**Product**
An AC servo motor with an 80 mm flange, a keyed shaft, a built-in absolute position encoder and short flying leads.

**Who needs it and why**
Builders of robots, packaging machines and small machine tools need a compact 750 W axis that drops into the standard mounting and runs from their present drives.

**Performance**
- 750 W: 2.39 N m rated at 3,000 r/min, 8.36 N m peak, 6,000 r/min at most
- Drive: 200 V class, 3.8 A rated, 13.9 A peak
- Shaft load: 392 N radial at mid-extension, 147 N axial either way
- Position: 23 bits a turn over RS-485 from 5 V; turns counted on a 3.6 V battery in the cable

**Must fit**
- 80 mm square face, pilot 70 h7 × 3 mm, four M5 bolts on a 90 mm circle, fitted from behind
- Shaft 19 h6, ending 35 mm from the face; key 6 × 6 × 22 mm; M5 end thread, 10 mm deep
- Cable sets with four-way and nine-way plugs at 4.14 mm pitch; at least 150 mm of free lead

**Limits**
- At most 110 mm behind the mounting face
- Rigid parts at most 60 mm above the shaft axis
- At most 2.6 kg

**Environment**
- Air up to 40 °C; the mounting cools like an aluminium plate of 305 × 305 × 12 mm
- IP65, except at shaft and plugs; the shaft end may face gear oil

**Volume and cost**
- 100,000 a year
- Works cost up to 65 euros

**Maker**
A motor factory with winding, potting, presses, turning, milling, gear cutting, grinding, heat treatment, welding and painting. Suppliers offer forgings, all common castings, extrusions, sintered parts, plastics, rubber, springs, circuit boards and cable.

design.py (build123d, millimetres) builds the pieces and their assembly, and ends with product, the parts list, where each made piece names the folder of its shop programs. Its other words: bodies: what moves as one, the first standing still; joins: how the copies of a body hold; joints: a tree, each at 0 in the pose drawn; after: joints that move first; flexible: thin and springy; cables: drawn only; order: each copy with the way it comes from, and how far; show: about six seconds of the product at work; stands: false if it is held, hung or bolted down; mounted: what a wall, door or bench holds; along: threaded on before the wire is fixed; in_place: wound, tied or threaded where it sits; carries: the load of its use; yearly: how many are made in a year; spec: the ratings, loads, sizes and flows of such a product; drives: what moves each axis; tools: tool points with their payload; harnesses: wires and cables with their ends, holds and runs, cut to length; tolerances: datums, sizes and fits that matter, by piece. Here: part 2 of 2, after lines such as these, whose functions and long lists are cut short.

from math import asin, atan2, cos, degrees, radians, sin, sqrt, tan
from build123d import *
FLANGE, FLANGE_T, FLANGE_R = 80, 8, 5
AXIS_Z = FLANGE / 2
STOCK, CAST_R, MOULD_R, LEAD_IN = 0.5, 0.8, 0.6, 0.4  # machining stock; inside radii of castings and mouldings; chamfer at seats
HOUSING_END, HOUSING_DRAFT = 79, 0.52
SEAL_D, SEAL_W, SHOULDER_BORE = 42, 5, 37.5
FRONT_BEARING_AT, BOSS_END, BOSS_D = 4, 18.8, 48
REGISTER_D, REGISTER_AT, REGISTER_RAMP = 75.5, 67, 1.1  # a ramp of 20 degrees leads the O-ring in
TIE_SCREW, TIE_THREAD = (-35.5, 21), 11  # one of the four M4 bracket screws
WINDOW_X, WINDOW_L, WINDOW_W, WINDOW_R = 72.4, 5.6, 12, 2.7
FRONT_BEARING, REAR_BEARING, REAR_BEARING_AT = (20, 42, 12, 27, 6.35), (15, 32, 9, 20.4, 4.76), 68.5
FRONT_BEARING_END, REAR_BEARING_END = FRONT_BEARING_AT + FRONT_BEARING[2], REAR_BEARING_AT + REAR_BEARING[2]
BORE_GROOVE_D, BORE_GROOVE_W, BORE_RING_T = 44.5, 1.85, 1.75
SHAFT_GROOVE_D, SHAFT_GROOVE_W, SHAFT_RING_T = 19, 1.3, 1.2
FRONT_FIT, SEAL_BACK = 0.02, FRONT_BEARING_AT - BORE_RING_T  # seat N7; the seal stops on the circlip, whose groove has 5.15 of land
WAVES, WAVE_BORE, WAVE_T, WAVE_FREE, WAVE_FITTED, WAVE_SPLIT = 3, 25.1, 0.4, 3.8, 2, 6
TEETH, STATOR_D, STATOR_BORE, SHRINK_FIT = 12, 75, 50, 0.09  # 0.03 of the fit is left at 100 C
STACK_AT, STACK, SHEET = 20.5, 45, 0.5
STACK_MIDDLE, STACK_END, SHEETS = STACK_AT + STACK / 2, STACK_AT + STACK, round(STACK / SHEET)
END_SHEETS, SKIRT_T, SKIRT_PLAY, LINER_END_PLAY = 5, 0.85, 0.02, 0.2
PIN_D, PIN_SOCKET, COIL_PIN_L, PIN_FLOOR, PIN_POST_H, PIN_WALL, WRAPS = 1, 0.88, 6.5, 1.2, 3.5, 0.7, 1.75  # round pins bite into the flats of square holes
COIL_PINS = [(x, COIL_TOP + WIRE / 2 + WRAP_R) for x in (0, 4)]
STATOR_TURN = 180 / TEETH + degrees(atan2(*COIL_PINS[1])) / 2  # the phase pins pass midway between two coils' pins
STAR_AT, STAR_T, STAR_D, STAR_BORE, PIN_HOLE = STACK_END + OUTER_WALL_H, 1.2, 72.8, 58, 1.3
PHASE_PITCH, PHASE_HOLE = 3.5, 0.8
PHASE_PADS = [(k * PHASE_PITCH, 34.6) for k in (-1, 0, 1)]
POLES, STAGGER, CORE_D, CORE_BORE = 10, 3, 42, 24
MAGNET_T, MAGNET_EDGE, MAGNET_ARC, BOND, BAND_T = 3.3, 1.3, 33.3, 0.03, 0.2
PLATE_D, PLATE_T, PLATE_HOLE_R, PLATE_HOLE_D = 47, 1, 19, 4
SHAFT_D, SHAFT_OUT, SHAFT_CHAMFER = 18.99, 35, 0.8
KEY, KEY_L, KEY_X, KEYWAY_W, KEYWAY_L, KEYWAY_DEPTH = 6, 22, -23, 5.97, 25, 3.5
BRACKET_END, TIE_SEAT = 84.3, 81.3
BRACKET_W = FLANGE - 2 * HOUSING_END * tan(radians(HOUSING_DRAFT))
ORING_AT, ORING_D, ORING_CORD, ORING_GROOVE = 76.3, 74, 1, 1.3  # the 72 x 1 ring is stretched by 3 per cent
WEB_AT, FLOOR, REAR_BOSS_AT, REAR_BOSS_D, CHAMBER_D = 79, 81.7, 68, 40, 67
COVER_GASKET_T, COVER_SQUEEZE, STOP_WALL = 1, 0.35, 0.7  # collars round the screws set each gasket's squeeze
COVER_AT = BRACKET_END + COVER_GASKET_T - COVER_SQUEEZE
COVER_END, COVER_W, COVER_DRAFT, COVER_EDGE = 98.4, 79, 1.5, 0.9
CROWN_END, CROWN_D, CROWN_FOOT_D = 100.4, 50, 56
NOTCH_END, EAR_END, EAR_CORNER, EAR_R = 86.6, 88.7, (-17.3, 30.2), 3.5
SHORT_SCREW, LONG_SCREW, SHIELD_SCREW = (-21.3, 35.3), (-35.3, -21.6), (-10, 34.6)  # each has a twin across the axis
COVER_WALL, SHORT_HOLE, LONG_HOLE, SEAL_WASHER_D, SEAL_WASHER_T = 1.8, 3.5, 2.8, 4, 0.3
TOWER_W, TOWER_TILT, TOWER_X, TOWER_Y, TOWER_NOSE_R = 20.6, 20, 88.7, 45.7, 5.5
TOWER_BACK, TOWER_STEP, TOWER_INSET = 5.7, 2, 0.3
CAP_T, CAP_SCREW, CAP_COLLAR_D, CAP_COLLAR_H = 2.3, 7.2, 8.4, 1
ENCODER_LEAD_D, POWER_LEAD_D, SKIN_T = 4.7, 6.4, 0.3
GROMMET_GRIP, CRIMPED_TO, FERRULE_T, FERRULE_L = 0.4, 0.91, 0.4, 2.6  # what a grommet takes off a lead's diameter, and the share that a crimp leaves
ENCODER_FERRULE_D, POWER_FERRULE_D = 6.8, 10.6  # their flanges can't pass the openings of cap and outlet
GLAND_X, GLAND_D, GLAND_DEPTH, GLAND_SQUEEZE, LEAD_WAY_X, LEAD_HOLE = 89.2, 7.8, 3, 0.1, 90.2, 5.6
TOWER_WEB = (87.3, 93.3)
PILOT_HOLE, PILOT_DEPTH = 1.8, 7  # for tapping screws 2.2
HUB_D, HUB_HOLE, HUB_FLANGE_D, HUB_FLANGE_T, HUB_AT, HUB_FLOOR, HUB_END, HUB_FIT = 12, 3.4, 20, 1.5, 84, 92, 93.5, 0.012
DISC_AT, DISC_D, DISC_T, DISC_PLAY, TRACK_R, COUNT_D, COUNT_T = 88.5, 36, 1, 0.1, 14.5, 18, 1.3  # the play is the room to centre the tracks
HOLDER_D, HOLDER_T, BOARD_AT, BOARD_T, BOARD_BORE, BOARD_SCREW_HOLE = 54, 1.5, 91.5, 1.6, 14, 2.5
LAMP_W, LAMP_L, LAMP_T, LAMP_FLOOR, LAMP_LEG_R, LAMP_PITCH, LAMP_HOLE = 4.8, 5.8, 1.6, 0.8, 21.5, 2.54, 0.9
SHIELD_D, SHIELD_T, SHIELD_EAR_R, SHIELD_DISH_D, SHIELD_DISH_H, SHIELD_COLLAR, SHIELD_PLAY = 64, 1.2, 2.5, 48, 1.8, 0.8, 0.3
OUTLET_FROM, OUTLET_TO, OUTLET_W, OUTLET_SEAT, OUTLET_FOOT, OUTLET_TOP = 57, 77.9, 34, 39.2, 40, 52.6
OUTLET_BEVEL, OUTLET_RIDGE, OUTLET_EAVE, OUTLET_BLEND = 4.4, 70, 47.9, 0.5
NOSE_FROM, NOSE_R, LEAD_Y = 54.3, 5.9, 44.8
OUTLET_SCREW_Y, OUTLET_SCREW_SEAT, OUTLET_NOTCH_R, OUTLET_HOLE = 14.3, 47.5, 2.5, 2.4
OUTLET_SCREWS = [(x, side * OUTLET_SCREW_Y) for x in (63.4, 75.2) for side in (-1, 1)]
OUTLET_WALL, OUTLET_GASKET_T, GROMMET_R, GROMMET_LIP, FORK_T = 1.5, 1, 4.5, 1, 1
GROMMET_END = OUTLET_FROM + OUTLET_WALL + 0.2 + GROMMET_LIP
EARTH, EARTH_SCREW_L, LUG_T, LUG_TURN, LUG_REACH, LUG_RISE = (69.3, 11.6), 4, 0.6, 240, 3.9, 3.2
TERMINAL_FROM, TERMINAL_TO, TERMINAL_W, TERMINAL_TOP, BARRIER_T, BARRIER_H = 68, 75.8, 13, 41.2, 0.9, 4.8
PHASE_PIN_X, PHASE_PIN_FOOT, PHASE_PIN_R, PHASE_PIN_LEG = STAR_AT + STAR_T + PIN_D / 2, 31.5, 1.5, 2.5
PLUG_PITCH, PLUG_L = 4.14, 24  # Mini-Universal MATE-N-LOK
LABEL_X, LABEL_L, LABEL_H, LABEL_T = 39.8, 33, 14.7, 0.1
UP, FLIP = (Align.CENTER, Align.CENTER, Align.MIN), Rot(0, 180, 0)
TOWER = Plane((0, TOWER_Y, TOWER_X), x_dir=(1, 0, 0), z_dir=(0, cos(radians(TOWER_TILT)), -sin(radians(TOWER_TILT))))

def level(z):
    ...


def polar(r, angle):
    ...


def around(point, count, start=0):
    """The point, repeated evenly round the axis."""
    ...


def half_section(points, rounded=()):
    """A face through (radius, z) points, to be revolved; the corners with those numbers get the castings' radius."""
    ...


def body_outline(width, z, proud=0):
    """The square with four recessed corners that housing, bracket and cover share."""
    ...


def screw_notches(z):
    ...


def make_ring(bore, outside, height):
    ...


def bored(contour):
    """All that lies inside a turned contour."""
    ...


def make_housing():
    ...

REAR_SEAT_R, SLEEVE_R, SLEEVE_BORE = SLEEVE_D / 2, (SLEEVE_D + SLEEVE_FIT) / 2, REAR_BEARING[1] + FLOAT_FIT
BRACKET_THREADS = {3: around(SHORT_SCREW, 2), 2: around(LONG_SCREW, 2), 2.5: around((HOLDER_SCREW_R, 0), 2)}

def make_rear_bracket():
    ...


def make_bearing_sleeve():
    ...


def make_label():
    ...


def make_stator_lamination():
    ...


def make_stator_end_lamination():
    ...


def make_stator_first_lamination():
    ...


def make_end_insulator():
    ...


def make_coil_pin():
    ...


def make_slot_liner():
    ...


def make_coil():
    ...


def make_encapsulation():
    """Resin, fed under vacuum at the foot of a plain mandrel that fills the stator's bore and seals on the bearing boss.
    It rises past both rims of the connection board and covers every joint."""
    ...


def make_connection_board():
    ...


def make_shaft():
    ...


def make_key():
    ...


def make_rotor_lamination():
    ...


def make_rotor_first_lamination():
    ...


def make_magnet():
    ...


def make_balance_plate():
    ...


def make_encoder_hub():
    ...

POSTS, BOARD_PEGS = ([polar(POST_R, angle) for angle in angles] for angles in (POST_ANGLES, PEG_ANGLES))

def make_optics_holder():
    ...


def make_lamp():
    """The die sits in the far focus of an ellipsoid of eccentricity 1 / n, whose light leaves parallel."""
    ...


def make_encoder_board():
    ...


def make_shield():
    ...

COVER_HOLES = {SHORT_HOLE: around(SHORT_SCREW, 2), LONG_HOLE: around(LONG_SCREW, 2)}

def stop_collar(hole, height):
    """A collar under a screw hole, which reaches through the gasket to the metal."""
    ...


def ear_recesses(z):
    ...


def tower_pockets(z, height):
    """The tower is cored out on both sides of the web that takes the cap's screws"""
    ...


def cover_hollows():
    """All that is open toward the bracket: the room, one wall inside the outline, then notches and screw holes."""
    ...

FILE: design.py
def tower_block(width):
    """What the lead's tower and its cap are cut from: a drafted wedge with a round nose."""
    foot = COVER_W / 2 - 1
    with BuildPart() as block:
        with BuildSketch(level(COVER_AT)):
            with Locations((0, foot)):
                Rectangle(width, 14, align=(Align.CENTER, Align.MIN))
        extrude(amount=COVER_END - COVER_AT, taper=COVER_DRAFT)
        with BuildSketch(Plane.XZ.offset(-COVER_W / 2 - 0.4)):
            with Locations((0, TOWER_X)):
                Circle(TOWER_NOSE_R)
        extrude(amount=-11)
        split(bisect_by=Plane(TOWER.from_local_coords((0, -TOWER_BACK)), z_dir=TOWER.y_dir))
    return block.part


def cover_moulding():
    with BuildPart() as tower:
        add(tower_block(TOWER_W))
        split(bisect_by=TOWER.offset(-TOWER_STEP), keep=Keep.BOTTOM)
        add(tower_block(TOWER_W - 2 * TOWER_INSET))
        split(bisect_by=TOWER, keep=Keep.BOTTOM)
        extrude(tower_pockets(COVER_END, 5.2), TOWER_WEB[1] - COVER_END, taper=COVER_DRAFT, mode=Mode.SUBTRACT)
    with BuildPart() as cover:
        extrude(body_outline(COVER_W, COVER_AT), COVER_END - COVER_AT, taper=COVER_DRAFT)
        extrude(ear_recesses(EAR_END), COVER_END - COVER_AT, taper=-COVER_DRAFT, mode=Mode.SUBTRACT)
        chamfer(cover.faces().sort_by(Axis.Z)[-1].edges(), COVER_EDGE)
        with Locations(level(COVER_END)):
            Cone(CROWN_FOOT_D / 2, CROWN_D / 2, CROWN_END - COVER_END, align=UP)
        add(tower.part)
        add(cover_hollows(), mode=Mode.SUBTRACT)
        add(lead_way(), mode=Mode.SUBTRACT)
        for hole, places in COVER_HOLES.items():
            collar = stop_collar(hole, COVER_AT - BRACKET_END)
            with Locations([(*place, COVER_AT) for place in places]):
                add(collar)
        with BuildSketch(level(COVER_END)):  # seats of the sealing washers
            with Locations(around(SHIELD_SCREW, 2)):
                Circle(SEAL_WASHER_D / 2 + 0.2)
        extrude(amount=-SEAL_WASHER_T, taper=5, mode=Mode.SUBTRACT)
    return cover.part


def make_encoder_cover():
    with BuildPart() as cover:
        add(cover_moulding())
        with BuildSketch(TOWER):
            with GridLocations(2 * CAP_SCREW, 0, 2, 1):
                Circle(PILOT_HOLE / 2)
        extrude(amount=-PILOT_DEPTH, mode=Mode.SUBTRACT)
    return cover.part


def gland(top):
    """The grommet's upright seat, between slanted faces that are parallel to the tower's top."""
    with BuildPart() as seat:
        with BuildSketch(Plane.XZ.offset(-TOWER_Y - 3)):
            with Locations((0, GLAND_X)):
                Circle(GLAND_D / 2)
        extrude(amount=9, taper=0.6)
        split(bisect_by=TOWER.offset(-GLAND_DEPTH))
        split(bisect_by=TOWER.offset(top), keep=Keep.BOTTOM)
    return seat.part


def lead_way():
    with BuildPart() as way:
        add(gland(0))
        with BuildSketch(Plane.XZ.offset(1.2 - TOWER_Y)):
            with Locations((0, LEAD_WAY_X)):
                Circle(LEAD_HOLE / 2)
        extrude(amount=8, taper=0.6)
    return way.part


def make_lead_cap():
    with BuildPart() as cap:
        add(TOWER.to_local_coords(tower_block(TOWER_W - 2 * TOWER_INSET)))
        Box(2 * TOWER_W, 2 * TOWER_W, CAP_T, align=UP, mode=Mode.INTERSECT)
        extrude(cap.faces().sort_by(Axis.Z)[0], -CAP_T, mode=Mode.INTERSECT)
        chamfer(cap.faces().sort_by(Axis.Z)[-1].edges().sort_by(Axis.Y)[0], 0.7)
        with BuildSketch(level(CAP_T)):
            Circle(CAP_COLLAR_D / 2)
        extrude(amount=CAP_COLLAR_H, taper=20)
        top = CAP_T + CAP_COLLAR_H  # the mouth flares, so that the lead can bend
        revolve(bored([(LEAD_HOLE / 2 - 0.1, 0), (LEAD_HOLE / 2, 1.2), (LEAD_HOLE / 2 + 0.5, top)]), Axis.Z, mode=Mode.SUBTRACT)
        with GridLocations(2 * CAP_SCREW, 0, 2, 1):
            Hole(2.4 / 2)
    return cap.part


def make_encoder_grommet():
    with BuildPart() as grommet:
        add(TOWER.to_local_coords(gland(GLAND_SQUEEZE)))
        split(bisect_by=level(FERRULE_T - GLAND_DEPTH))
        Hole((ENCODER_LEAD_D - GROMMET_GRIP) / 2)
    return grommet.part


def make_cover_gasket():
    outline, notches = body_outline(BRACKET_W, 0), screw_notches(0)
    with BuildPart() as gasket:
        with BuildSketch():
            add(outline)
            add(notches, mode=Mode.SUBTRACT)
            Circle(CHAMBER_D / 2, mode=Mode.SUBTRACT)
            for hole, places in COVER_HOLES.items():
                with Locations(places):
                    Circle(hole / 2 + STOP_WALL + 0.15, mode=Mode.SUBTRACT)
        extrude(amount=COVER_GASKET_T)
    return gasket.part


def arch(x, r, foot=OUTLET_FOOT):
    """A round-topped section about the power lead, with drafted sides."""
    with BuildSketch(Plane.YZ.offset(x)) as section:
        with BuildLine():
            top = CenterArc((0, LEAD_Y), r, 2, 176)
            spread = (top @ 0).X + ((top @ 0).Y - foot) * tan(radians(2))
            Polyline(top @ 1, (-spread, foot), (spread, foot), top @ 0)
        make_face()
    return section.sketch


def outlet_block(wall=0):
    """The outlet's bevelled and sloped body, or with a wall the room in it. X runs along the motor, Z upward."""
    half, top = OUTLET_W / 2, OUTLET_TOP
    slope = Vector(top - OUTLET_EAVE, 0, OUTLET_TO - OUTLET_RIDGE)
    with BuildPart() as block:
        with BuildSketch(level(OUTLET_FOOT)):
            with Locations(((OUTLET_FROM + OUTLET_TO) / 2, 0)):
                RectangleRounded(OUTLET_TO - OUTLET_FROM - 2 * wall, OUTLET_W - 2 * wall, 0.9)
        extrude(amount=top - OUTLET_FOOT - wall, taper=1)
        split(bisect_by=Plane((OUTLET_RIDGE, 0, top), z_dir=slope).offset(-wall), keep=Keep.BOTTOM)
        for side in (-1, 1):
            split(bisect_by=Plane((0, side * (half - OUTLET_BEVEL), top), z_dir=(0, side, 1)).offset(-wall), keep=Keep.BOTTOM)
    return block.part


def outlet_notches(z, r):
    """Plan of the four screw pockets: open to the sides, and the rear ones to the back too."""
    with BuildSketch(level(z)) as plan:
        for x, y in OUTLET_SCREWS:
            back = 4 if x > OUTLET_RIDGE else 0.02
            with Locations((x + back / 2, y + (2 if y > 0 else -2))):
                RectangleRounded(2 * r + back, 2 * r + 4, r)
    return plan.sketch


def outlet_room():
    with BuildPart() as fork:  # it comes down behind the ferrule's flange, so that the lead can't be pushed in
        with BuildSketch(level(OUTLET_TOP - OUTLET_WALL)):
            with Locations((GROMMET_END + FERRULE_T, 0)):
                Rectangle(FORK_T, POWER_FERRULE_D, align=(Align.MIN, Align.CENTER))
        extrude(amount=LEAD_Y + OUTLET_WALL - OUTLET_TOP, taper=0.6)
        with BuildSketch(Plane.YZ):
            with Locations((0, LEAD_Y - 0.2)):
                Circle(POWER_LEAD_D / 2 + FERRULE_T)
        extrude(amount=OUTLET_TO, mode=Mode.SUBTRACT)
    with BuildPart() as room:
        add(outlet_block(OUTLET_WALL))
        extrude(outlet_notches(OUTLET_FOOT, OUTLET_NOTCH_R + 1), OUTLET_TOP - OUTLET_FOOT, taper=-1, mode=Mode.SUBTRACT)
        extrude(arch(NOSE_FROM - 1, GROMMET_R), OUTLET_FROM - NOSE_FROM + 4)
        add(fork.part, mode=Mode.SUBTRACT)
    return room.part


def make_power_outlet():
    collar = stop_collar(OUTLET_HOLE, OUTLET_FOOT - OUTLET_SEAT)
    with BuildPart() as outlet:
        add(outlet_block())
        fillet([e for e in outlet.edges() if e.bounding_box().min.Z > OUTLET_FOOT + 1], OUTLET_BLEND)
        extrude(arch(NOSE_FROM, NOSE_R), OUTLET_FROM - NOSE_FROM + 1)
        split(bisect_by=Plane((NOSE_FROM, 0, OUTLET_FOOT), z_dir=(1, 0, -tan(radians(1)))))
        fillet(outlet.faces().sort_by(Axis.X)[0].edges().sort_by(Axis.Z)[1:], OUTLET_BLEND)
        extrude(outlet_notches(OUTLET_SCREW_SEAT, OUTLET_NOTCH_R), 6, taper=-1, mode=Mode.SUBTRACT)
        add(outlet_room(), mode=Mode.SUBTRACT)
        with BuildSketch(level(OUTLET_FOOT)):
            with Locations(OUTLET_SCREWS):
                Circle(OUTLET_HOLE / 2)
        extrude(amount=OUTLET_SCREW_SEAT - OUTLET_FOOT, taper=0.6, mode=Mode.SUBTRACT)
        with Locations([(*place, OUTLET_FOOT) for place in OUTLET_SCREWS]):
            add(collar)
    return outlet.part


def make_power_grommet():
    with BuildPart() as grommet:
        extrude(arch(NOSE_FROM + 0.2, GROMMET_R + 0.2), GROMMET_END - NOSE_FROM - 0.2)  # the outlet squeezes it by 0.2
        extrude(arch(GROMMET_END, GROMMET_R + GROMMET_LIP), -GROMMET_LIP)
        with BuildSketch(Plane.YZ):
            with Locations((0, LEAD_Y)):
                Circle((POWER_LEAD_D - GROMMET_GRIP) / 2)
        extrude(amount=GROMMET_END, mode=Mode.SUBTRACT)
    return grommet.part


def make_outlet_gasket():
    start = (Align.MIN, Align.CENTER)
    with BuildPart() as gasket:
        with BuildSketch():
            with Locations((OUTLET_FROM, 0)):
                RectangleRounded(HOUSING_END - OUTLET_FROM, OUTLET_W + 1, 1, align=start)
            with Locations((NOSE_FROM - 0.2, 0)):
                RectangleRounded(8, 2 * NOSE_R + 1, 1, align=start)
            with Locations((GROMMET_END, 0)):
                Rectangle(TERMINAL_TO + 0.1 - GROMMET_END, 2 * OUTLET_SCREW_Y, align=start, mode=Mode.SUBTRACT)
            with Locations(OUTLET_SCREWS):
                Circle(OUTLET_NOTCH_R + 1)
                Circle(OUTLET_HOLE / 2 + STOP_WALL + 0.1, mode=Mode.SUBTRACT)
            Rectangle(HOUSING_END, OUTLET_W + 1, align=start, mode=Mode.INTERSECT)
        extrude(amount=OUTLET_GASKET_T)
    return gasket.part


PHASE_PINS = [(PHASE_PIN_X, y) for y, _ in PHASE_PADS]


def make_terminal_block():
    """It shuts the housing's window, and carries the three phase pins between barriers"""
    middle = ((TERMINAL_FROM + TERMINAL_TO) / 2, 0)
    with BuildPart() as block:
        with BuildSketch(level(OUTLET_SEAT)):
            with Locations((WINDOW_X, 0)):
                RectangleRounded(WINDOW_L - 0.1, WINDOW_W - 0.1, WINDOW_R - 0.05)
        extrude(amount=REGISTER_D / 2 + 0.1 - OUTLET_SEAT, taper=1)
        chamfer(block.edges().group_by(Axis.Z)[0], 0.3)
        with BuildSketch(level(OUTLET_SEAT)):
            with Locations(middle):
                RectangleRounded(TERMINAL_TO - TERMINAL_FROM, TERMINAL_W, MOULD_R)
        extrude(amount=TERMINAL_TOP - OUTLET_SEAT, taper=1)
        with BuildSketch(level(TERMINAL_TOP)):
            with Locations(middle):
                with GridLocations(0, PHASE_PITCH, 1, 4):
                    Rectangle(TERMINAL_TO - TERMINAL_FROM - 0.4, BARRIER_T)
        extrude(amount=BARRIER_H, taper=0.5)
        with Locations(PHASE_PINS):
            Box(PIN_SOCKET, PIN_SOCKET, TERMINAL_TOP, align=UP, mode=Mode.SUBTRACT)
    return block.part


def make_phase_pin():
    """Its foot is soldered flat on the connection board, and a core of the lead along its forward leg"""
    with BuildPart() as pin:
        with BuildLine(Plane.XZ):
            FilletPolyline((0, PHASE_PIN_FOOT), (0, LEAD_Y), (-PHASE_PIN_R - PHASE_PIN_LEG, LEAD_Y), radius=PHASE_PIN_R)
        with BuildSketch(level(PHASE_PIN_FOOT)):
            Circle(PIN_D / 2)
        sweep()
    return pin.part


# ---------------------------------------------------------------- bought parts

def make_screw(d, length, head_d, head_h, socket=0, point=0):
    """A cap screw with that hexagon socket, or else a pan head with a cross recess."""
    with BuildPart() as screw:
        Cylinder(head_d / 2, head_h, align=UP)
        fillet(screw.edges().sort_by(Axis.Z)[-1], head_h * (0.12 if socket else 0.55))
        revolve(bored([(d / 2, 0), (d / 2, (point or 0.12 * d) - length), (0.2 if point else 0.38 * d, -length)]), Axis.Z)
        with BuildSketch(level(head_h)):
            if socket:
                RegularPolygon(socket / 2, 6, major_radius=False)
            else:
                Rectangle(0.52 * head_d, 0.13 * head_d)
                Rectangle(0.13 * head_d, 0.52 * head_d)
        extrude(amount=-0.55 * head_h, mode=Mode.SUBTRACT)
    return screw.part


def make_inner_ring(bore, outside, width, shoulder, ball):
    with BuildPart() as ring:
        add(make_ring(bore, shoulder, width))
        chamfer(ring.edges().filter_by(GeomType.CIRCLE).group_by(SortBy.RADIUS)[0], LEAD_IN)
        with Locations((0, 0, width / 2)):
            Torus((bore + outside) / 4, ball / 2 + 0.03, mode=Mode.SUBTRACT)
    return ring.part


def make_outer_ring(bore, outside, width, shoulder, ball):
    with BuildPart() as ring:
        add(make_ring(shoulder + 0.1, outside, width))
        chamfer(ring.edges().filter_by(GeomType.CIRCLE).group_by(SortBy.RADIUS)[-1], LEAD_IN)
        with Locations((0, 0, 0), (0, 0, width)):
            Cylinder(outside / 2 - 2.4, 0.6, mode=Mode.SUBTRACT)
        with Locations((0, 0, width / 2)):
            Torus((bore + outside) / 4, ball / 2)
    return ring.part


def make_bore_ring():
    r = BORE_GROOVE_D / 2
    with BuildPart() as ring:
        with BuildSketch():
            Circle(r)
            with Locations((0, 0.9)):
                Circle(r - 3.2, mode=Mode.SUBTRACT)
            with Locations(polar(r - 3.3, 72), polar(r - 3.3, 108)):
                Circle(2.7)
                Circle(1.25, mode=Mode.SUBTRACT)
            with Locations((0, r)):
                Rectangle(7.5, 14, mode=Mode.SUBTRACT)
        extrude(amount=BORE_RING_T)
    return ring.part


def make_shaft_ring():
    r = SHAFT_GROOVE_D / 2
    with BuildPart() as ring:
        with BuildSketch():
            with Locations((0, -0.6)):
                Circle(r + 2)
            with Locations(polar(r + 2.1, 77), polar(r + 2.1, 103)):
                Circle(1.9)
                Circle(1, mode=Mode.SUBTRACT)
            Circle(r, mode=Mode.SUBTRACT)
            with Locations((0, r)):
                Rectangle(1.8, 10, mode=Mode.SUBTRACT)
        extrude(amount=SHAFT_RING_T)
    return ring.part


def make_wave_washer():
    """As fitted, with its crests 0.1 into what they press; free, it is WAVE_FREE high. It clings to the sleeve's bore."""
    middle = (WAVE_FITTED - WAVE_T) / 2
    angles = [WAVE_SPLIT / 2 + (360 - WAVE_SPLIT) * k / 36 for k in range(37)]
    with BuildPart() as washer:
        rims = [Edge.make_spline([Vector(*polar(d / 2, a), middle + (middle + 0.1) * cos(radians(WAVES * a))) for a in angles])
                for d in (WAVE_BORE, REAR_BEARING[1])]
        add(Solid.extrude(Face.make_surface_from_curves(*rims), (0, 0, WAVE_T)))
    return washer.part


def make_oil_seal():
    """Its closed back lies on Z = 0. The open side, with lip and garter spring, faces the gearbox's oil."""
    lip, outer = FRONT_BEARING[0] / 2 - 0.1, SEAL_D / 2 + 0.05
    with BuildPart() as seal:
        revolve(half_section([(lip + 0.5, 0), (outer - 0.4, 0), (outer, 0.7), (outer, SEAL_W), (outer - 1.6, SEAL_W), (outer - 1.6, 1.5),
                              (lip + 2, 1.5), (lip + 2, SEAL_W - 0.6), (lip + 0.6, SEAL_W - 0.6), (lip, SEAL_W - 1.3), (lip, SEAL_W - 1.9),
                              (lip + 0.8, 1.2)]), Axis.Z)
        with Locations((0, 0, SEAL_W - 1.7)):
            Torus(lip + 2.2, 0.7)
    return seal.part


def make_ferrule(lead, flange):
    """A flanged sleeve, as crimped into a lead's jacket."""
    bore = lead * CRIMPED_TO
    with BuildPart() as ferrule:
        Cylinder(flange / 2, FERRULE_T, align=UP)
        Cylinder(bore / 2 + FERRULE_T, FERRULE_L, align=UP)
        Hole(bore / 2)
    return ferrule.part


def make_o_ring():
    with BuildPart() as ring:
        Torus((ORING_D + ORING_CORD) / 2, ORING_CORD / 2)
    return ring.part


def make_earth_lug():
    with BuildPart() as lug:
        with BuildSketch(Plane.XZ):
            Polygon((2, 0), (3.5, 0), (LUG_REACH + LUG_T / 2, LUG_RISE), (LUG_REACH - LUG_T / 2, LUG_RISE), (3, LUG_T), (2, LUG_T), align=None)
        extrude(amount=1.4, both=True)
        add(make_ring(3.2, 5.6, LUG_T))
    return lug.part


def plug_width(rows):
    return rows * PLUG_PITCH + 1.6


def make_plug(rows):
    """A square plug housing; the lead enters at Z = 0."""
    width = plug_width(rows)
    with BuildPart() as plug:
        with BuildSketch():
            RectangleRounded(width, width, 0.8)
        extrude(amount=PLUG_L - 9)
        with BuildSketch(level(PLUG_L - 9)):
            with GridLocations(PLUG_PITCH, PLUG_PITCH, rows, rows):
                RectangleRounded(3.5, 3.5, 0.7)
                Circle(1.3, mode=Mode.SUBTRACT)
                Circle(0.6)
        extrude(amount=9)
        with BuildSketch(Plane.YZ):  # latch
            with Locations((width / 2, 0)):
                Polygon((0, 10), (1.6, 10), (1.6, 4), (2.8, 4), (2.8, 20), (1.8, 22), (0.6, 20), (1.6, 20), (1.6, 12), (0, 12), align=None)
        extrude(amount=1.8, both=True)
    return plug.part


# ---------------------------------------------------------------- assembly

AXIS = Plane((0, 0, AXIS_Z), x_dir=(0, 1, 0), z_dir=(1, 0, 0)).location
TOP = Pos(0, 0, AXIS_Z)
ON_TOWER = AXIS * TOWER.location
LUG = TOP * Pos(*EARTH, OUTLET_SEAT) * Rot(0, 0, LUG_TURN)
TOOTH_ANGLES = [STATOR_TURN + 360 * k / TEETH for k in range(TEETH)]
MAGNET_ANGLES = [[360 * k / POLES + row * STAGGER / 2 for k in range(POLES)] for row in (-1, 1)]
FULL_SHEETS = range(END_SHEETS, SHEETS - END_SHEETS)
STEPPED_SHEETS = [k for k in range(1, SHEETS) if k not in FULL_SHEETS]
WASHER_T, SPRING_WASHER_T = 0.3, 0.5
POWER_PLUG_AT, ENCODER_PLUG_AT = (5, 130, plug_width(2) / 2), (17.5, 126, plug_width(3) / 2)


def at(x, turn=0, place=(0, 0)):
    """A place along the shaft, turned about it."""
    return AXIS * Rot(0, 0, turn) * Pos(*place, x)


if __name__ == "__main__":
    stator_lamination, insulator, liner, coil = make_stator_lamination(), make_end_insulator(), make_slot_liner(), make_coil()
    rotor_lamination, magnet, balance_plate, label = make_rotor_lamination(), make_magnet(), make_balance_plate(), make_label()
    end_lamination, first_lamination, rotor_first_lamination = make_stator_end_lamination(), make_stator_first_lamination(), make_rotor_first_lamination()
    coil_pin, phase_pin = make_coil_pin(), make_phase_pin()
    half_cores = (at(STACK_AT), at(STACK_END) * FLIP)
    tie_screw, short_screw, long_screw = make_screw(4, 12, 7, 4, socket=3), make_screw(3, 8, 5.6, 2.4), make_screw(2, 18, 4, 1.6)
    shield_screw, outlet_screw, holder_screw = make_screw(2, 4, 4, 1.6), make_screw(2, 12, 4, 1.6), make_screw(2.5, 6, 5, 2.1)
    tapping_screw = make_screw(2.2, 8, 4.2, 1.8, point=1.8)
    washer, spring_washer = make_ring(2.2, 5, WASHER_T), make_ring(2.2, 5, SPRING_WASHER_T)
    sealing_washer = make_ring(2.05, SEAL_WASHER_D, SEAL_WASHER_T)
    side = FLANGE / 2 - (LABEL_X + STOCK) * tan(radians(HOUSING_DRAFT))
    assembly = Compound(children=[
        at(0) * make_housing(),  # Housing-1
        at(0) * make_rear_bracket(),  # Rear bracket-1
        at(0) * make_bearing_sleeve(),  # Bearing sleeve-1
        *[at(TIE_SEAT, 0, p) * tie_screw for p in around(TIE_SCREW, 4)],  # Bracket screw
        at(ORING_AT + ORING_GROOVE / 2) * make_o_ring(),  # Bracket seal-1
        *[TOP * Rot(turn, 0, 0) * Pos(LABEL_X, 0, side) * Rot(0, HOUSING_DRAFT, 0) * label for turn in (90, -90)],  # Label
        *[at(STACK_AT + k * SHEET, a) * stator_lamination for a in TOOTH_ANGLES for k in FULL_SHEETS],  # Stator lamination
        *[at(STACK_AT + k * SHEET, a) * end_lamination for a in TOOTH_ANGLES for k in STEPPED_SHEETS],  # Stator end lamination
        *[at(STACK_AT, a) * first_lamination for a in TOOTH_ANGLES],  # Stator first lamination
        *[place * insulator for a in TOOTH_ANGLES for place in (at(STACK_AT, a) * FLIP, at(STACK_END, a))],  # End insulator
        *[place * liner for a in TOOTH_ANGLES for place in (at(STACK_MIDDLE, a), at(STACK_MIDDLE, a) * FLIP)],  # Slot liner
        *[at(STACK_MIDDLE, a) * coil for a in TOOTH_ANGLES],  # Coil
        *[at(STACK_END + PIN_FLOOR, a, p) * coil_pin for a in TOOTH_ANGLES for p in COIL_PINS],  # Coil pin
        at(0) * make_encapsulation(),  # Encapsulation-1
        at(STAR_AT) * make_connection_board(),  # Connection board-1
        TOP * make_terminal_block(),  # Terminal block-1
        *[TOP * Pos(p) * phase_pin for p in PHASE_PINS],  # Phase pin
        at(0) * make_shaft(),  # Shaft-1
        TOP * Pos(KEY_X, 0, SHAFT_D / 2 - KEYWAY_DEPTH) * make_key(),  # Key-1
        *[half * Pos(0, 0, k * SHEET) * rotor_lamination for half in half_cores for k in range(1, SHEETS // 2)],  # Rotor lamination
        *[half * rotor_first_lamination for half in half_cores],  # Rotor first lamination
        *[at(x, a) * magnet for x, row in zip((STACK_AT, STACK_MIDDLE), MAGNET_ANGLES) for a in row],  # Magnet
        at(STACK_AT) * make_ring(CORE_D + 2 * MAGNET_T, CORE_D + 2 * (MAGNET_T + BAND_T), STACK),  # Rotor band-1
        *[at(x) * balance_plate for x in (STACK_AT - PLATE_T, STACK_END)],  # Balance plate
        at(FRONT_BEARING_AT) * make_inner_ring(*FRONT_BEARING),  # Front bearing inner-1
        at(FRONT_BEARING_AT) * make_outer_ring(*FRONT_BEARING),  # Front bearing outer-1
        at(REAR_BEARING_AT) * make_inner_ring(*REAR_BEARING),  # Rear bearing inner-1
        at(REAR_BEARING_AT) * make_outer_ring(*REAR_BEARING),  # Rear bearing outer-1
        at(SEAL_BACK) * make_bore_ring(),  # Bore circlip-1
        at(FRONT_BEARING_AT - SHAFT_RING_T) * make_shaft_ring(),  # Shaft circlip-1
        at(REAR_BEARING_END) * make_wave_washer(),  # Wave washer-1
        at(SEAL_BACK) * FLIP * make_oil_seal(),  # Oil seal-1
        at(0) * make_encoder_hub(),  # Encoder hub-1
        at(HUB_END) * short_screw,  # Hub screw-1
        at(DISC_AT) * make_ring(HUB_D + DISC_PLAY, DISC_D, DISC_T),  # Code disc-1
        at(DISC_AT + DISC_T) * make_ring(HUB_D + 0.06, COUNT_D, COUNT_T),  # Count magnet-1
        at(FLOOR) * make_optics_holder(),  # Optics holder-1
        *[at(FLOOR + HOLDER_T, 0, p) * holder_screw for p in BRACKET_THREADS[2.5]],  # Holder screw
        at(FLOOR + LAMP_FLOOR) * make_lamp(),  # Infrared LED-1
        at(BOARD_AT) * make_encoder_board(),  # Encoder board-1
        *[at(BOARD_AT + BOARD_T, 0, p) * tapping_screw for p in POSTS],  # Board screw
        at(BRACKET_END) * make_cover_gasket(),  # Cover gasket-1
        at(0) * make_encoder_cover(),  # Encoder cover-1
        at(COVER_END - COVER_WALL - SHIELD_T) * make_shield(),  # Shield-1
        *[at(COVER_END - SEAL_WASHER_T, 0, p) * sealing_washer for p in around(SHIELD_SCREW, 2)],  # Sealing washer
        *[at(COVER_END, 0, p) * shield_screw for p in around(SHIELD_SCREW, 2)],  # Shield screw
        *[at(EAR_END, 0, p) * short_screw for p in around(SHORT_SCREW, 2)],  # Short cover screw
        *[at(COVER_END, 0, p) * washer for p in around(LONG_SCREW, 2)],  # Washer
        *[at(COVER_END + WASHER_T, 0, p) * spring_washer for p in around(LONG_SCREW, 2)],  # Spring washer
        *[at(COVER_END + WASHER_T + SPRING_WASHER_T, 0, p) * long_screw for p in around(LONG_SCREW, 2)],  # Long cover screw
        ON_TOWER * Pos(0, 0, FERRULE_T - GLAND_DEPTH) * FLIP * make_ferrule(ENCODER_LEAD_D, ENCODER_FERRULE_D),  # Encoder ferrule-1
        ON_TOWER * make_encoder_grommet(),  # Encoder grommet-1
        ON_TOWER * make_lead_cap(),  # Lead cap-1
        *[ON_TOWER * Pos(x, 0, CAP_T) * tapping_screw for x in (-CAP_SCREW, CAP_SCREW)],  # Cap screw
        TOP * Pos(0, 0, OUTLET_SEAT) * make_outlet_gasket(),  # Outlet gasket-1
        TOP * make_power_grommet(),  # Power grommet-1
        at(GROMMET_END, 0, (0, LEAD_Y)) * make_ferrule(POWER_LEAD_D, POWER_FERRULE_D),  # Power ferrule-1
        TOP * make_power_outlet(),  # Power outlet-1
        *[TOP * Pos(*p, OUTLET_SCREW_SEAT) * outlet_screw for p in OUTLET_SCREWS],  # Outlet screw
        LUG * make_earth_lug(),  # Earth lug-1
        TOP * Pos(*EARTH, OUTLET_SEAT + LUG_T) * make_screw(3, EARTH_SCREW_L, 5.6, 2.4),  # Earth screw-1
        Plane(POWER_PLUG_AT, x_dir=(-1, 0, 0), z_dir=(0, 1, 0)).location * make_plug(2),  # Power plug-1
        Plane(ENCODER_PLUG_AT, x_dir=(-1, 0, 0), z_dir=(0, 1, 0)).location * make_plug(3),  # Encoder plug-1
    ])


def copies(name, count, first=1):
    return [f"{name}-{k}" for k in range(first, first + count)]


def put(names, way, travel=40):
    return {"put": [names] if isinstance(names, str) else names, "from": list(way), "travel": travel}


def outward(angle):
    """The way from the shaft's axis to what lies at that angle round it."""
    return [0, *polar(1, angle)]

def in_gland(depth):
    return list(ON_TOWER.position - Vector(TOWER_WAY) * depth)


BEHIND, AHEAD, ABOVE = [1, 0, 0], [-1, 0, 0], [0, 0, 1]
TOWER_WAY = [-sin(radians(TOWER_TILT)), 0, cos(radians(TOWER_TILT))]
FULL, STEPPED, HALF_CORE = len(FULL_SHEETS), len(STEPPED_SHEETS), SHEETS // 2 - 1
STACKS = [[f"Stator first lamination-{k + 1}", *copies("Stator end lamination", END_SHEETS - 1, 1 + k * STEPPED),
           *copies("Stator lamination", FULL, 1 + k * FULL), *copies("Stator end lamination", END_SHEETS, END_SHEETS + k * STEPPED)] for k in range(TEETH)]
CORES = [[f"Rotor first lamination-{k + 1}", *copies("Rotor lamination", HALF_CORE, 1 + k * HALF_CORE)] for k in (0, 1)]
CORE, MAGNETS = CORES[0] + CORES[1], copies("Magnet", 2 * POLES)
COVER_BLACK = "#2b2b31 plastic"
LEAD_Z = AXIS_Z + LEAD_Y
GRIP_DEPTH, CRIMP_AT, JACKET_STUB = 1.5, 1, 0.5  # each jacket ends so far behind its ferrule
CRIMP_X, JACKET_X = GROMMET_END + CRIMP_AT, GROMMET_END + FERRULE_L + JACKET_STUB
CRIMP_DEPTH, JACKET_DEPTH = GLAND_DEPTH - FERRULE_T + CRIMP_AT, GLAND_DEPTH - FERRULE_T + FERRULE_L + JACKET_STUB
POWER_WAY = [[45, 1, 85], [33, 5, 85], [23, 15, 85], [14, 36, 80], [11, 60, 62], [10, 80, 32], [9, 106, 8]]
EARTH_WAY = [[70, 7.8, 86], [71, 4.8, 88], [69.3, 1.5, 88], [66, 0.3, 86]]
ENCODER_WAY = [[83, 0, 92.5], [76, 0.5, 95], [65, 3, 96], [55, 8, 95], [45, 15, 91], [35, 27, 85], [27, 42, 76], [23, 62, 55], [22, 80, 28], [22, 104, 10]]
# Net, pin of the flying plug, colour and current; the last is the screen's drain wire
ENCODER_CORES = [("+5V", "7", "white", 0.1), ("GND", "8", "black", 0.1), ("BAT", "1", "red", 0.001), ("GND", "2", "pink", 0.001),
                 ("PS", "4", "blue", 0.02), ("PSN", "5", "violet", 0.02), ("FG", "3", "green", 0)]


def interlocks(stack):
    return [[a, b, "press"] for a, b in zip(stack[1:], stack)]


def stacked(name, stack):
    """The stamping die presses each sheet onto the one before, and gives out finished stacks."""
    return {"group": name, "steps": [{"put": stack[:1]}, *[put(sheet, AHEAD if stack is CORES[1] else BEHIND, 2) for sheet in stack[1:]]]}


def segment_joins(k):
    stack, coil, pins = STACKS[k], f"Coil-{k + 1}", copies("Coil pin", 2, 2 * k + 1)
    potted = [coil, stack[0], stack[-1], *copies("End insulator", 2, 2 * k + 1)]
    wired = ((f"End insulator-{2 * k + 2}", "press"), (coil, "solder"), ("Connection board-1", "solder"))
    return [*interlocks(stack), [stack[0], "Housing-1", "glue"], *[[name, "Encapsulation-1", "glue"] for name in potted],
            *[[pin, *other] for pin in pins for other in wired]]


def segment_steps(k):
    angle = TOOTH_ANGLES[k]
    return {"group": f"segment {k + 1}", "steps": [
        {"put": [f"@stack {k + 1}"]},
        put(f"End insulator-{2 * k + 1}", AHEAD, 10), put(f"End insulator-{2 * k + 2}", BEHIND, 10), put(copies("Coil pin", 2, 2 * k + 1), BEHIND, 10),
        put(f"Slot liner-{2 * k + 1}", outward(angle), 10), put(f"Slot liner-{2 * k + 2}", outward(angle + 180), 10),
        {"put": [f"Coil-{k + 1}"], "in_place": "wound"}]}


product = {
    "name": "AC servo motor, 750 W, 80 mm flange",
    "yearly": 100000,
    "pieces": {
        "Housing": {"folder": "housing", "material": "aluminium A380", "finish": "aluminium"},
        "Rear bracket": {"folder": "rear_bracket", "material": "aluminium A380", "finish": "aluminium"},
        "Bearing sleeve": {"folder": "bearing_sleeve", "material": "steel C45", "finish": "steel"},
        "Label": {"folder": "label", "material": "PET", "finish": "#c4c6cc plastic"},  # its print carries the hot-surface sign
        "Stator lamination": {"folder": "stator_lamination", "material": "electrical steel M400-50A", "finish": "steel"},
        "Stator end lamination": {"folder": "stator_end_lamination", "material": "electrical steel M400-50A", "finish": "steel"},
        "Stator first lamination": {"folder": "stator_first_lamination", "material": "electrical steel M400-50A", "finish": "steel"},
        "End insulator": {"folder": "end_insulator", "material": "PPS-GF40", "finish": "#e8e0c8 plastic"},
        "Slot liner": {"folder": "slot_liner", "material": "PET", "finish": "white plastic"},  # class F film with aramid faces
        "Coil": {"folder": "coil", "material": "copper", "finish": "copper", "flexible": True},  # enamelled; it bends only until it is potted
        "Connection board": {"folder": "connection_board", "material": "FR4"},
        "Terminal block": {"folder": "terminal_block", "material": "PPS-GF40", "finish": "black plastic"},
        "Phase pin": {"folder": "phase_pin", "material": "brass C260", "finish": "tin"},
        "Shaft": {"folder": "shaft", "material": "steel C45", "finish": "steel"},
        "Rotor lamination": {"folder": "rotor_lamination", "material": "electrical steel M400-50A", "finish": "steel"},
        "Rotor first lamination": {"folder": "rotor_first_lamination", "material": "electrical steel M400-50A", "finish": "steel"},
        "Balance plate": {"folder": "balance_plate", "material": "stainless steel 304", "finish": "stainless steel"},
        "Encoder hub": {"folder": "encoder_hub", "material": "aluminium 6061-T6", "finish": "aluminium"},
        "Optics holder": {"folder": "optics_holder", "material": "PPS-GF40", "finish": "black plastic"},
        "Encoder board": {"folder": "encoder_board", "material": "FR4"},
        "Shield": {"folder": "shield", "material": "galvanised steel DX51D", "finish": "zinc steel"},
        "Encoder cover": {"folder": "encoder_cover", "material": "PBT-GF30 V0", "finish": COVER_BLACK},
        "Cover gasket": {"folder": "cover_gasket", "material": "foam", "finish": "black rubber"},  # closed-cell silicone
        "Lead cap": {"folder": "lead_cap", "material": "PBT-GF30 V0", "finish": COVER_BLACK},
        "Encoder grommet": {"folder": "encoder_grommet", "material": "rubber FKM", "finish": "black rubber"},
        "Power outlet": {"folder": "power_outlet", "material": "PBT-GF30 V0", "finish": COVER_BLACK},
        "Power grommet": {"folder": "power_grommet", "material": "rubber FKM", "finish": "black rubber"},
        "Outlet gasket": {"folder": "outlet_gasket", "material": "rubber FKM", "finish": "black rubber"},
        "Encapsulation": {"bought": "alumina-filled epoxy potting resin, class F, 2.2 g/cm3", "material": "epoxy resin", "finish": "grey plastic", "grams": 104},
        "Coil pin": {"bought": "round bobbin pin 1 x 6.5, tinned", "material": "phosphor bronze", "finish": "tin", "grams": 0.043},
        "Magnet": {"bought": "NdFeB N48SH arc magnet 12.8 x 3.3 x 22.5", "material": "NdFeB", "finish": "nickel", "grams": 5.7},
        "Rotor band": {"bought": "aramid roving in epoxy, 0.2 thick", "material": "aramid cord", "finish": "#d8c070 plastic", "grams": 1.8},
        "Key": {"bought": "parallel key DIN 6885 A 6x6x22", "material": "steel", "finish": "steel", "grams": 5.8},
        "Front bearing inner": {"bought": "BEARING 6004", "grams": 19},  # clearance C3, since both its rings are tight
        "Front bearing outer": {"bought": "BEARING 6004", "grams": 50},
        "Rear bearing inner": {"bought": "BEARING 6002", "grams": 8},
        "Rear bearing outer": {"bought": "BEARING 6002", "grams": 23},
        "Bore circlip": {"bought": "circlip DIN 472 42x1.75", "material": "spring steel", "finish": "blackened steel", "grams": 5.4, "flexible": True},
        "Shaft circlip": {"bought": "circlip DIN 471 20x1.2", "material": "spring steel", "finish": "blackened steel", "grams": 1.3, "flexible": True},
        "Wave washer": {"bought": "gapped wave washer for a 32 mm bearing, 25.1 x 0.4, three waves, free height 3.8, 95 N at 2.0", "material": "spring steel",
                        "finish": "blackened steel", "grams": 0.95, "flexible": True},
        "Oil seal": {"bought": "radial shaft seal 20 x 42 x 5 FKM", "material": "rubber FKM", "finish": "black rubber", "grams": 10},
        "Bracket seal": {"bought": "ORING 72x1", "material": "rubber FKM"},
        "Code disc": {"bought": "chrome-on-glass code disc 36 x 12.1 x 1, three nonius tracks and a centring ring", "material": "glass", "finish": "clear", "grams": 2.3},
        "Count magnet": {"bought": "two-pole ferrite ring magnet 18 x 12 x 1.3", "material": "ferrite", "finish": "dark grey plastic", "grams": 0.9},
        "Infrared LED": {"bought": "point-source infrared encoder LED with collimating lens 4.2, 850 nm 50 mA", "material": "epoxy", "finish": "clear", "grams": 0.2},
        "Power ferrule": {"bought": "flanged crimp sleeve for 6.4 mm cable", "material": "brass", "finish": "tin", "grams": 0.36},
        "Encoder ferrule": {"bought": "flanged crimp sleeve for 4.7 mm cable", "material": "brass", "finish": "tin", "grams": 0.18},
        "Earth lug": {"bought": "toothed locking lug M3 with crimp wings, tinned", "material": "phosphor bronze", "finish": "tin", "grams": 0.13},
        "Power plug": {"bought": "Mini-Universal MATE-N-LOK plug 172167-1, 4 ways, 600 V 9 A", "material": "PA6", "finish": "white plastic", "grams": 3},
        "Encoder plug": {"bought": "Mini-Universal MATE-N-LOK plug 172169-1, 9 ways", "material": "PA6", "finish": "white plastic", "grams": 5},
        "Bracket screw": {"bought": "ISO4762 M4x12 with thread lock", "finish": "blackened steel"},
        "Short cover screw": {"bought": "ISO7045 M3x8 with thread lock", "finish": "blackened steel"},
        "Long cover screw": {"bought": "ISO7045 M2x18", "finish": "blackened steel"},
        "Washer": {"bought": "ISO7089 M2"},
        "Spring washer": {"bought": "DIN137 M2"},
        "Sealing washer": {"bought": "nylon sealing washer for M2, 4 x 0.3", "material": "PA6", "finish": "black plastic", "grams": 0.003},
        "Shield screw": {"bought": "ISO7045 M2x4 with thread lock", "finish": "blackened steel"},
        "Outlet screw": {"bought": "ISO7045 M2x12 with sealing thread lock", "finish": "blackened steel"},
        "Cap screw": {"bought": "TAPPING 2.2x8", "finish": "blackened steel"},
        "Board screw": {"bought": "TAPPING 2.2x8"},
        "Holder screw": {"bought": "ISO7045 M2.5x6 with thread lock"},
        "Hub screw": {"bought": "ISO7045 M3x8 with thread lock"},
        "Earth screw": {"bought": "ISO7045 M3x4"},
    },
    "tolerances": {
        "Bearing sleeve": {"features": [{"at": [SLEEVE_R, 0, REAR_BEARING_AT + 1], "size": "h6"}, {"at": [SLEEVE_BORE / 2, 0, REAR_BEARING_AT + 1], "size": "H6"}]},
        "Rear bracket": {"features": [{"at": [REAR_SEAT_R, 0, REAR_BEARING_AT + 1], "size": "H7"}]},
    },
    "bodies": {
        "stator": ["Housing-1"],
        "rotor": ["Shaft-1", "Key-1", *CORE, *MAGNETS, "Rotor band-1", *copies("Balance plate", 2), "Front bearing inner-1", "Rear bearing inner-1",
                  "Shaft circlip-1", "Encoder hub-1", "Hub screw-1", "Code disc-1", "Count magnet-1"],
    },
    "joints": [{"name": "shaft", "type": "hinge", "on": "stator", "moves": "rotor", "at": [FRONT_BEARING_AT, 0, AXIS_Z], "axis": BEHIND}],
    # 176 turns and 0.95 ohm a phase. With the magnets at 90 C the gap gives 2.68 N m at 3.8 A, and 9.45 N m at 13.9 A.
    # At 45 V per 1000 r/min a 200 V drive reaches 4000 r/min, and 6000 by weakening the field.
    # The 96 W lost at rated load leave through the flange, which needs a mounting that cools like an aluminium plate 305 x 305 x 12.
    "drives": [{"joint": "shaft", "by": ["Coil-1", "Magnet-1"], "rated": 2.39, "peak": 8.36, "speed": 36000, "brake": False}],
    "tools": [{"on": "Shaft-1", "at": [-SHAFT_OUT / 2, 0, AXIS_Z], "payload_kg": 40}],
    "joins": [
        *[join for k in range(TEETH) for join in segment_joins(k)],
        ["Encapsulation-1", "Housing-1", "glue"], ["Terminal block-1", "Housing-1", "glue"],
        *[[pin, *other] for pin in copies("Phase pin", 3) for other in (("Terminal block-1", "press"), ("Connection board-1", "solder"))],
        *interlocks(CORES[0]), *interlocks(CORES[1]),
        *[[sheet, "Shaft-1", "press"] for sheet in CORE + copies("Balance plate", 2)],
        *[[name, f"Balance plate-{k // POLES + 1}", "glue"] for k, name in enumerate(MAGNETS)],
        *[["Rotor band-1", name, "glue"] for name in MAGNETS],
        ["Key-1", "Shaft-1", "press"],  # held by its two flanks only
        ["Front bearing inner-1", "Shaft-1", "press"], ["Rear bearing inner-1", "Shaft-1", "press"],
        # The front ring is set into the warm housing with retaining compound, which cures warm and so keeps it fast at any running heat
        ["Front bearing outer-1", "Housing-1", "press"], ["Bearing sleeve-1", "Rear bracket-1", "press"],
        ["Bore circlip-1", "Housing-1", "snap"], ["Shaft circlip-1", "Shaft-1", "snap"],
        ["Oil seal-1", "Housing-1", "press"],
        ["Code disc-1", "Encoder hub-1", "glue"], ["Count magnet-1", "Encoder hub-1", "glue"],
        ["Infrared LED-1", "Optics holder-1", "glue"], ["Infrared LED-1", "Encoder board-1", "solder"],
        *[[name, "Housing-1", "glue"] for name in copies("Label", 2)],
    ],
    # Rails; the drive holds the fuses, the overload protection and the safe stop:
    #   U, V, W   200 V class, 3.8 A rated, 13.9 A peak: power lead, phase pins, connection board, twelve coils in star; earth to the housing
    #   +5V       100 mA: encoder lead, encoder board, lamp and detector; the angle returns on the RS-485 pair PS, PSN
    #   BAT       3.6 V from a battery in the encoder cable: feeds only the turn counter and its latches, 6 uA, or 15 at 85 C, and is measured while +5V is there
    "harnesses": [
        {"name": "Power lead", "after": "Power plug-1",
         "ends": {"winding": {"on": "Phase pin-2", "by": "solder", "out": AHEAD, "row": [0, 1, 0], "pitch": PHASE_PITCH,
                              "at": [PHASE_PIN_X - PHASE_PIN_R - PHASE_PIN_LEG, 0, LEAD_Z]},
                  "earth": {"on": "Earth lug-1", "by": "solder", "at": list((LUG * Pos(LUG_REACH, 0, LUG_RISE)).position), "out": [1, 0.4, 1.5]},
                  "jacket": {"by": "strip", "at": [JACKET_X, 0, LEAD_Z], "along": BEHIND},
                  "plug": {"on": "Power plug-1", "drawn": "Power plug-1", "by": "Mini-Fit 2x2", "at": POWER_PLUG_AT, "out": [0, -1, 0]}},
         "holds": {"ferrule": {"by": "Power ferrule-1", "at": [CRIMP_X, 0, LEAD_Z], "along": AHEAD},
                   "grommet": {"by": "Power grommet-1", "at": [OUTLET_FROM, 0, LEAD_Z], "along": AHEAD}},
         # The phases run straight, and the earth core lies in a loop over them, so that it is the last to come taut
         "runs": [["winding", 5.2, "jacket"], {"via": ["earth", 0, *EARTH_WAY, "jacket"], "dressed": True},
                  {"via": ["jacket", JACKET_X - CRIMP_X, "ferrule", CRIMP_X - OUTLET_FROM, "grommet", 183, *POWER_WAY, "plug"], "cover": "sleeve"}],
         "wires": [["U", "winding.1", "jacket.1", "0.75 mm2 PTFE red", 3.8], ["V", "winding.2", "jacket.2", "0.75 mm2 PTFE white", 3.8],
                   ["W", "winding.3", "jacket.3", "0.75 mm2 PTFE black", 3.8], ["PE", "earth.1", "jacket.4", "0.75 mm2 PTFE green-yellow"]],
         "cables": [{"kind": "4x0.75 flex 600 V 105 C PVC cable, black", "d": POWER_LEAD_D - 2 * SKIN_T, "from": "jacket", "to": "plug",
                     "cores": [["U", "1", "1", "red", 3.8], ["V", "2", "2", "white", 3.8], ["W", "3", "3", "black", 3.8], ["PE", "4", "4", "green-yellow", 0]]}]},
        {"name": "Encoder lead", "after": "Cover gasket-1",
         "ends": {"encoder": {"board": "Encoder board-1", "ref": "J1"},
                  "jacket": {"by": "strip", "at": in_gland(JACKET_DEPTH), "along": [-v for v in TOWER_WAY]},
                  "plug": {"on": "Encoder plug-1", "drawn": "Encoder plug-1", "by": "Mini-Fit 3x3", "at": ENCODER_PLUG_AT, "out": [0, -1, 0],
                           "after": "Encoder plug-1", "fitted_in_place": True}},
         "holds": {"ferrule": {"by": "Encoder ferrule-1", "at": in_gland(CRIMP_DEPTH), "along": TOWER_WAY, "after": "Encoder ferrule-1"},
                   "grommet": {"by": "Encoder grommet-1", "at": in_gland(GRIP_DEPTH), "along": TOWER_WAY, "after": "Lead cap-1"}},
         "runs": [["encoder", 20, "jacket"],
                  {"via": ["jacket", JACKET_DEPTH - CRIMP_DEPTH, "ferrule", CRIMP_DEPTH - GRIP_DEPTH, "grommet", 190, *ENCODER_WAY, "plug"], "cover": "sleeve"}],
         "wires": [[net, f"encoder.{k}", f"jacket.{k}", f"AWG28 105 C {colour}", amps] for k, (net, _, colour, amps) in enumerate(ENCODER_CORES, 1)],
         "cables": [{"kind": "7x0.08 screened twisted-pair flex 105 C PVC cable, black", "d": ENCODER_LEAD_D - 2 * SKIN_T, "from": "jacket", "to": "plug",
                     "cores": [[net, str(k), pin, colour, amps] for k, (net, pin, colour, amps) in enumerate(ENCODER_CORES, 1)]}]},
    ],
    "order": [
        {"put": ["Housing-1"]},
        *[stacked(f"stack {k + 1}", STACKS[k]) for k in range(TEETH)], *[segment_steps(k) for k in range(TEETH)],
        # The segments are closed round a mandrel, which carries and clocks the ring into the hot housing
        {"group": "wound stator", "steps": [
            {"put": ["@segment 1"]}, *[put(f"@segment {k + 1}", BEHIND, 65) for k in range(1, TEETH)],
            put("Connection board-1", BEHIND, 10)]},
        put("@wound stator", BEHIND, 70),
        {"group": "terminals", "steps": [{"put": ["Terminal block-1"]}, put(copies("Phase pin", 3), ABOVE, 15)]},
        # Terminal block and earth screw shut the wall before the resin goes in
        put("@terminals", ABOVE), put("Earth lug-1", ABOVE), put("Earth screw-1", ABOVE), {"put": ["Encapsulation-1"], "in_place": "poured"},
        put(["Front bearing outer-1", "Front bearing inner-1"], AHEAD), put("Bore circlip-1", AHEAD),
        stacked("front core", CORES[0]), stacked("rear core", CORES[1]),
        {"group": "rotor", "steps": [
            {"put": ["Shaft-1"]}, put("Balance plate-1", BEHIND, 75), put("@front core", BEHIND, 75), put("@rear core", BEHIND, 50),
            *[put(name, outward(angle), 10) for name, angle in zip(MAGNETS, sum(MAGNET_ANGLES, []))],
            put("Balance plate-2", BEHIND), {"put": ["Rotor band-1"], "in_place": "wound"},
            put(["Rear bearing inner-1", "Rear bearing outer-1"], BEHIND)]},
        put("@rotor", BEHIND, 120), put("Shaft circlip-1", AHEAD, 50), put("Oil seal-1", AHEAD, 50),
        {"group": "bracket", "steps": [{"put": ["Rear bracket-1"]}, put("Bearing sleeve-1", AHEAD), put("Bracket seal-1", AHEAD), put("Wave washer-1", AHEAD)]},
        put("@bracket", BEHIND), put(copies("Bracket screw", 4), BEHIND),
        put("Outlet gasket-1", ABOVE), put("Power grommet-1", ABOVE), put("Power ferrule-1", ABOVE), put("Power plug-1", ABOVE),
        put("Power outlet-1", ABOVE), put(copies("Outlet screw", 4), ABOVE),
        put("Optics holder-1", BEHIND), put(copies("Holder screw", 2), BEHIND), put("Infrared LED-1", BEHIND),
        # With the hub locked on the taper, a camera centres the turning disc's ring within 0.003, or 0.7 arc minutes, and light then cures its glue
        put("Encoder hub-1", BEHIND), put("Hub screw-1", BEHIND), put("Code disc-1", BEHIND), put("Count magnet-1", BEHIND),
        put("Encoder board-1", BEHIND), put(copies("Board screw", 3), BEHIND), put("Cover gasket-1", BEHIND),
        {"group": "cover", "steps": [{"put": ["Encoder cover-1"]}, put("Shield-1", AHEAD),
                                     put(copies("Sealing washer", 2), BEHIND), put(copies("Shield screw", 2), BEHIND)]},
        put("@cover", BEHIND), put(copies("Short cover screw", 2), BEHIND),
        put(copies("Washer", 2), BEHIND), put(copies("Spring washer", 2), BEHIND), put(copies("Long cover screw", 2), BEHIND),
        put("Encoder ferrule-1", TOWER_WAY), put("Encoder grommet-1", TOWER_WAY), put("Lead cap-1", TOWER_WAY),
        put(copies("Cap screw", 2), TOWER_WAY), put("Encoder plug-1", ABOVE),
        put("Label-1", outward(180)), put("Label-2", outward(0), 10), put("Key-1", ABOVE),
    ],
    "show": [{"move": {"shaft": 90}, "seconds": 1}, {"move": {"shaft": -180}, "seconds": 1.2},
             {"move": {"shaft": 1080}, "seconds": 3, "steady": True}, {"move": {"shaft": 720}, "seconds": 1}],
    "stands": False,
    "mounted": ["Housing-1"],
    "carries": [{"on": ["Shaft-1"], "newtons": 392}, {"on": ["Shaft-1"], "newtons": 147, "way": BEHIND}],
    "spec": {"grams": 2460, "volts": 200, "watts": 750, "ip": 65, "mates": [["Housing-1", "PCD 90"]],  # IP65 but for shaft and plugs
             "loads": [{"joint": "shaft", "newton_metres": 8.36}]},
}
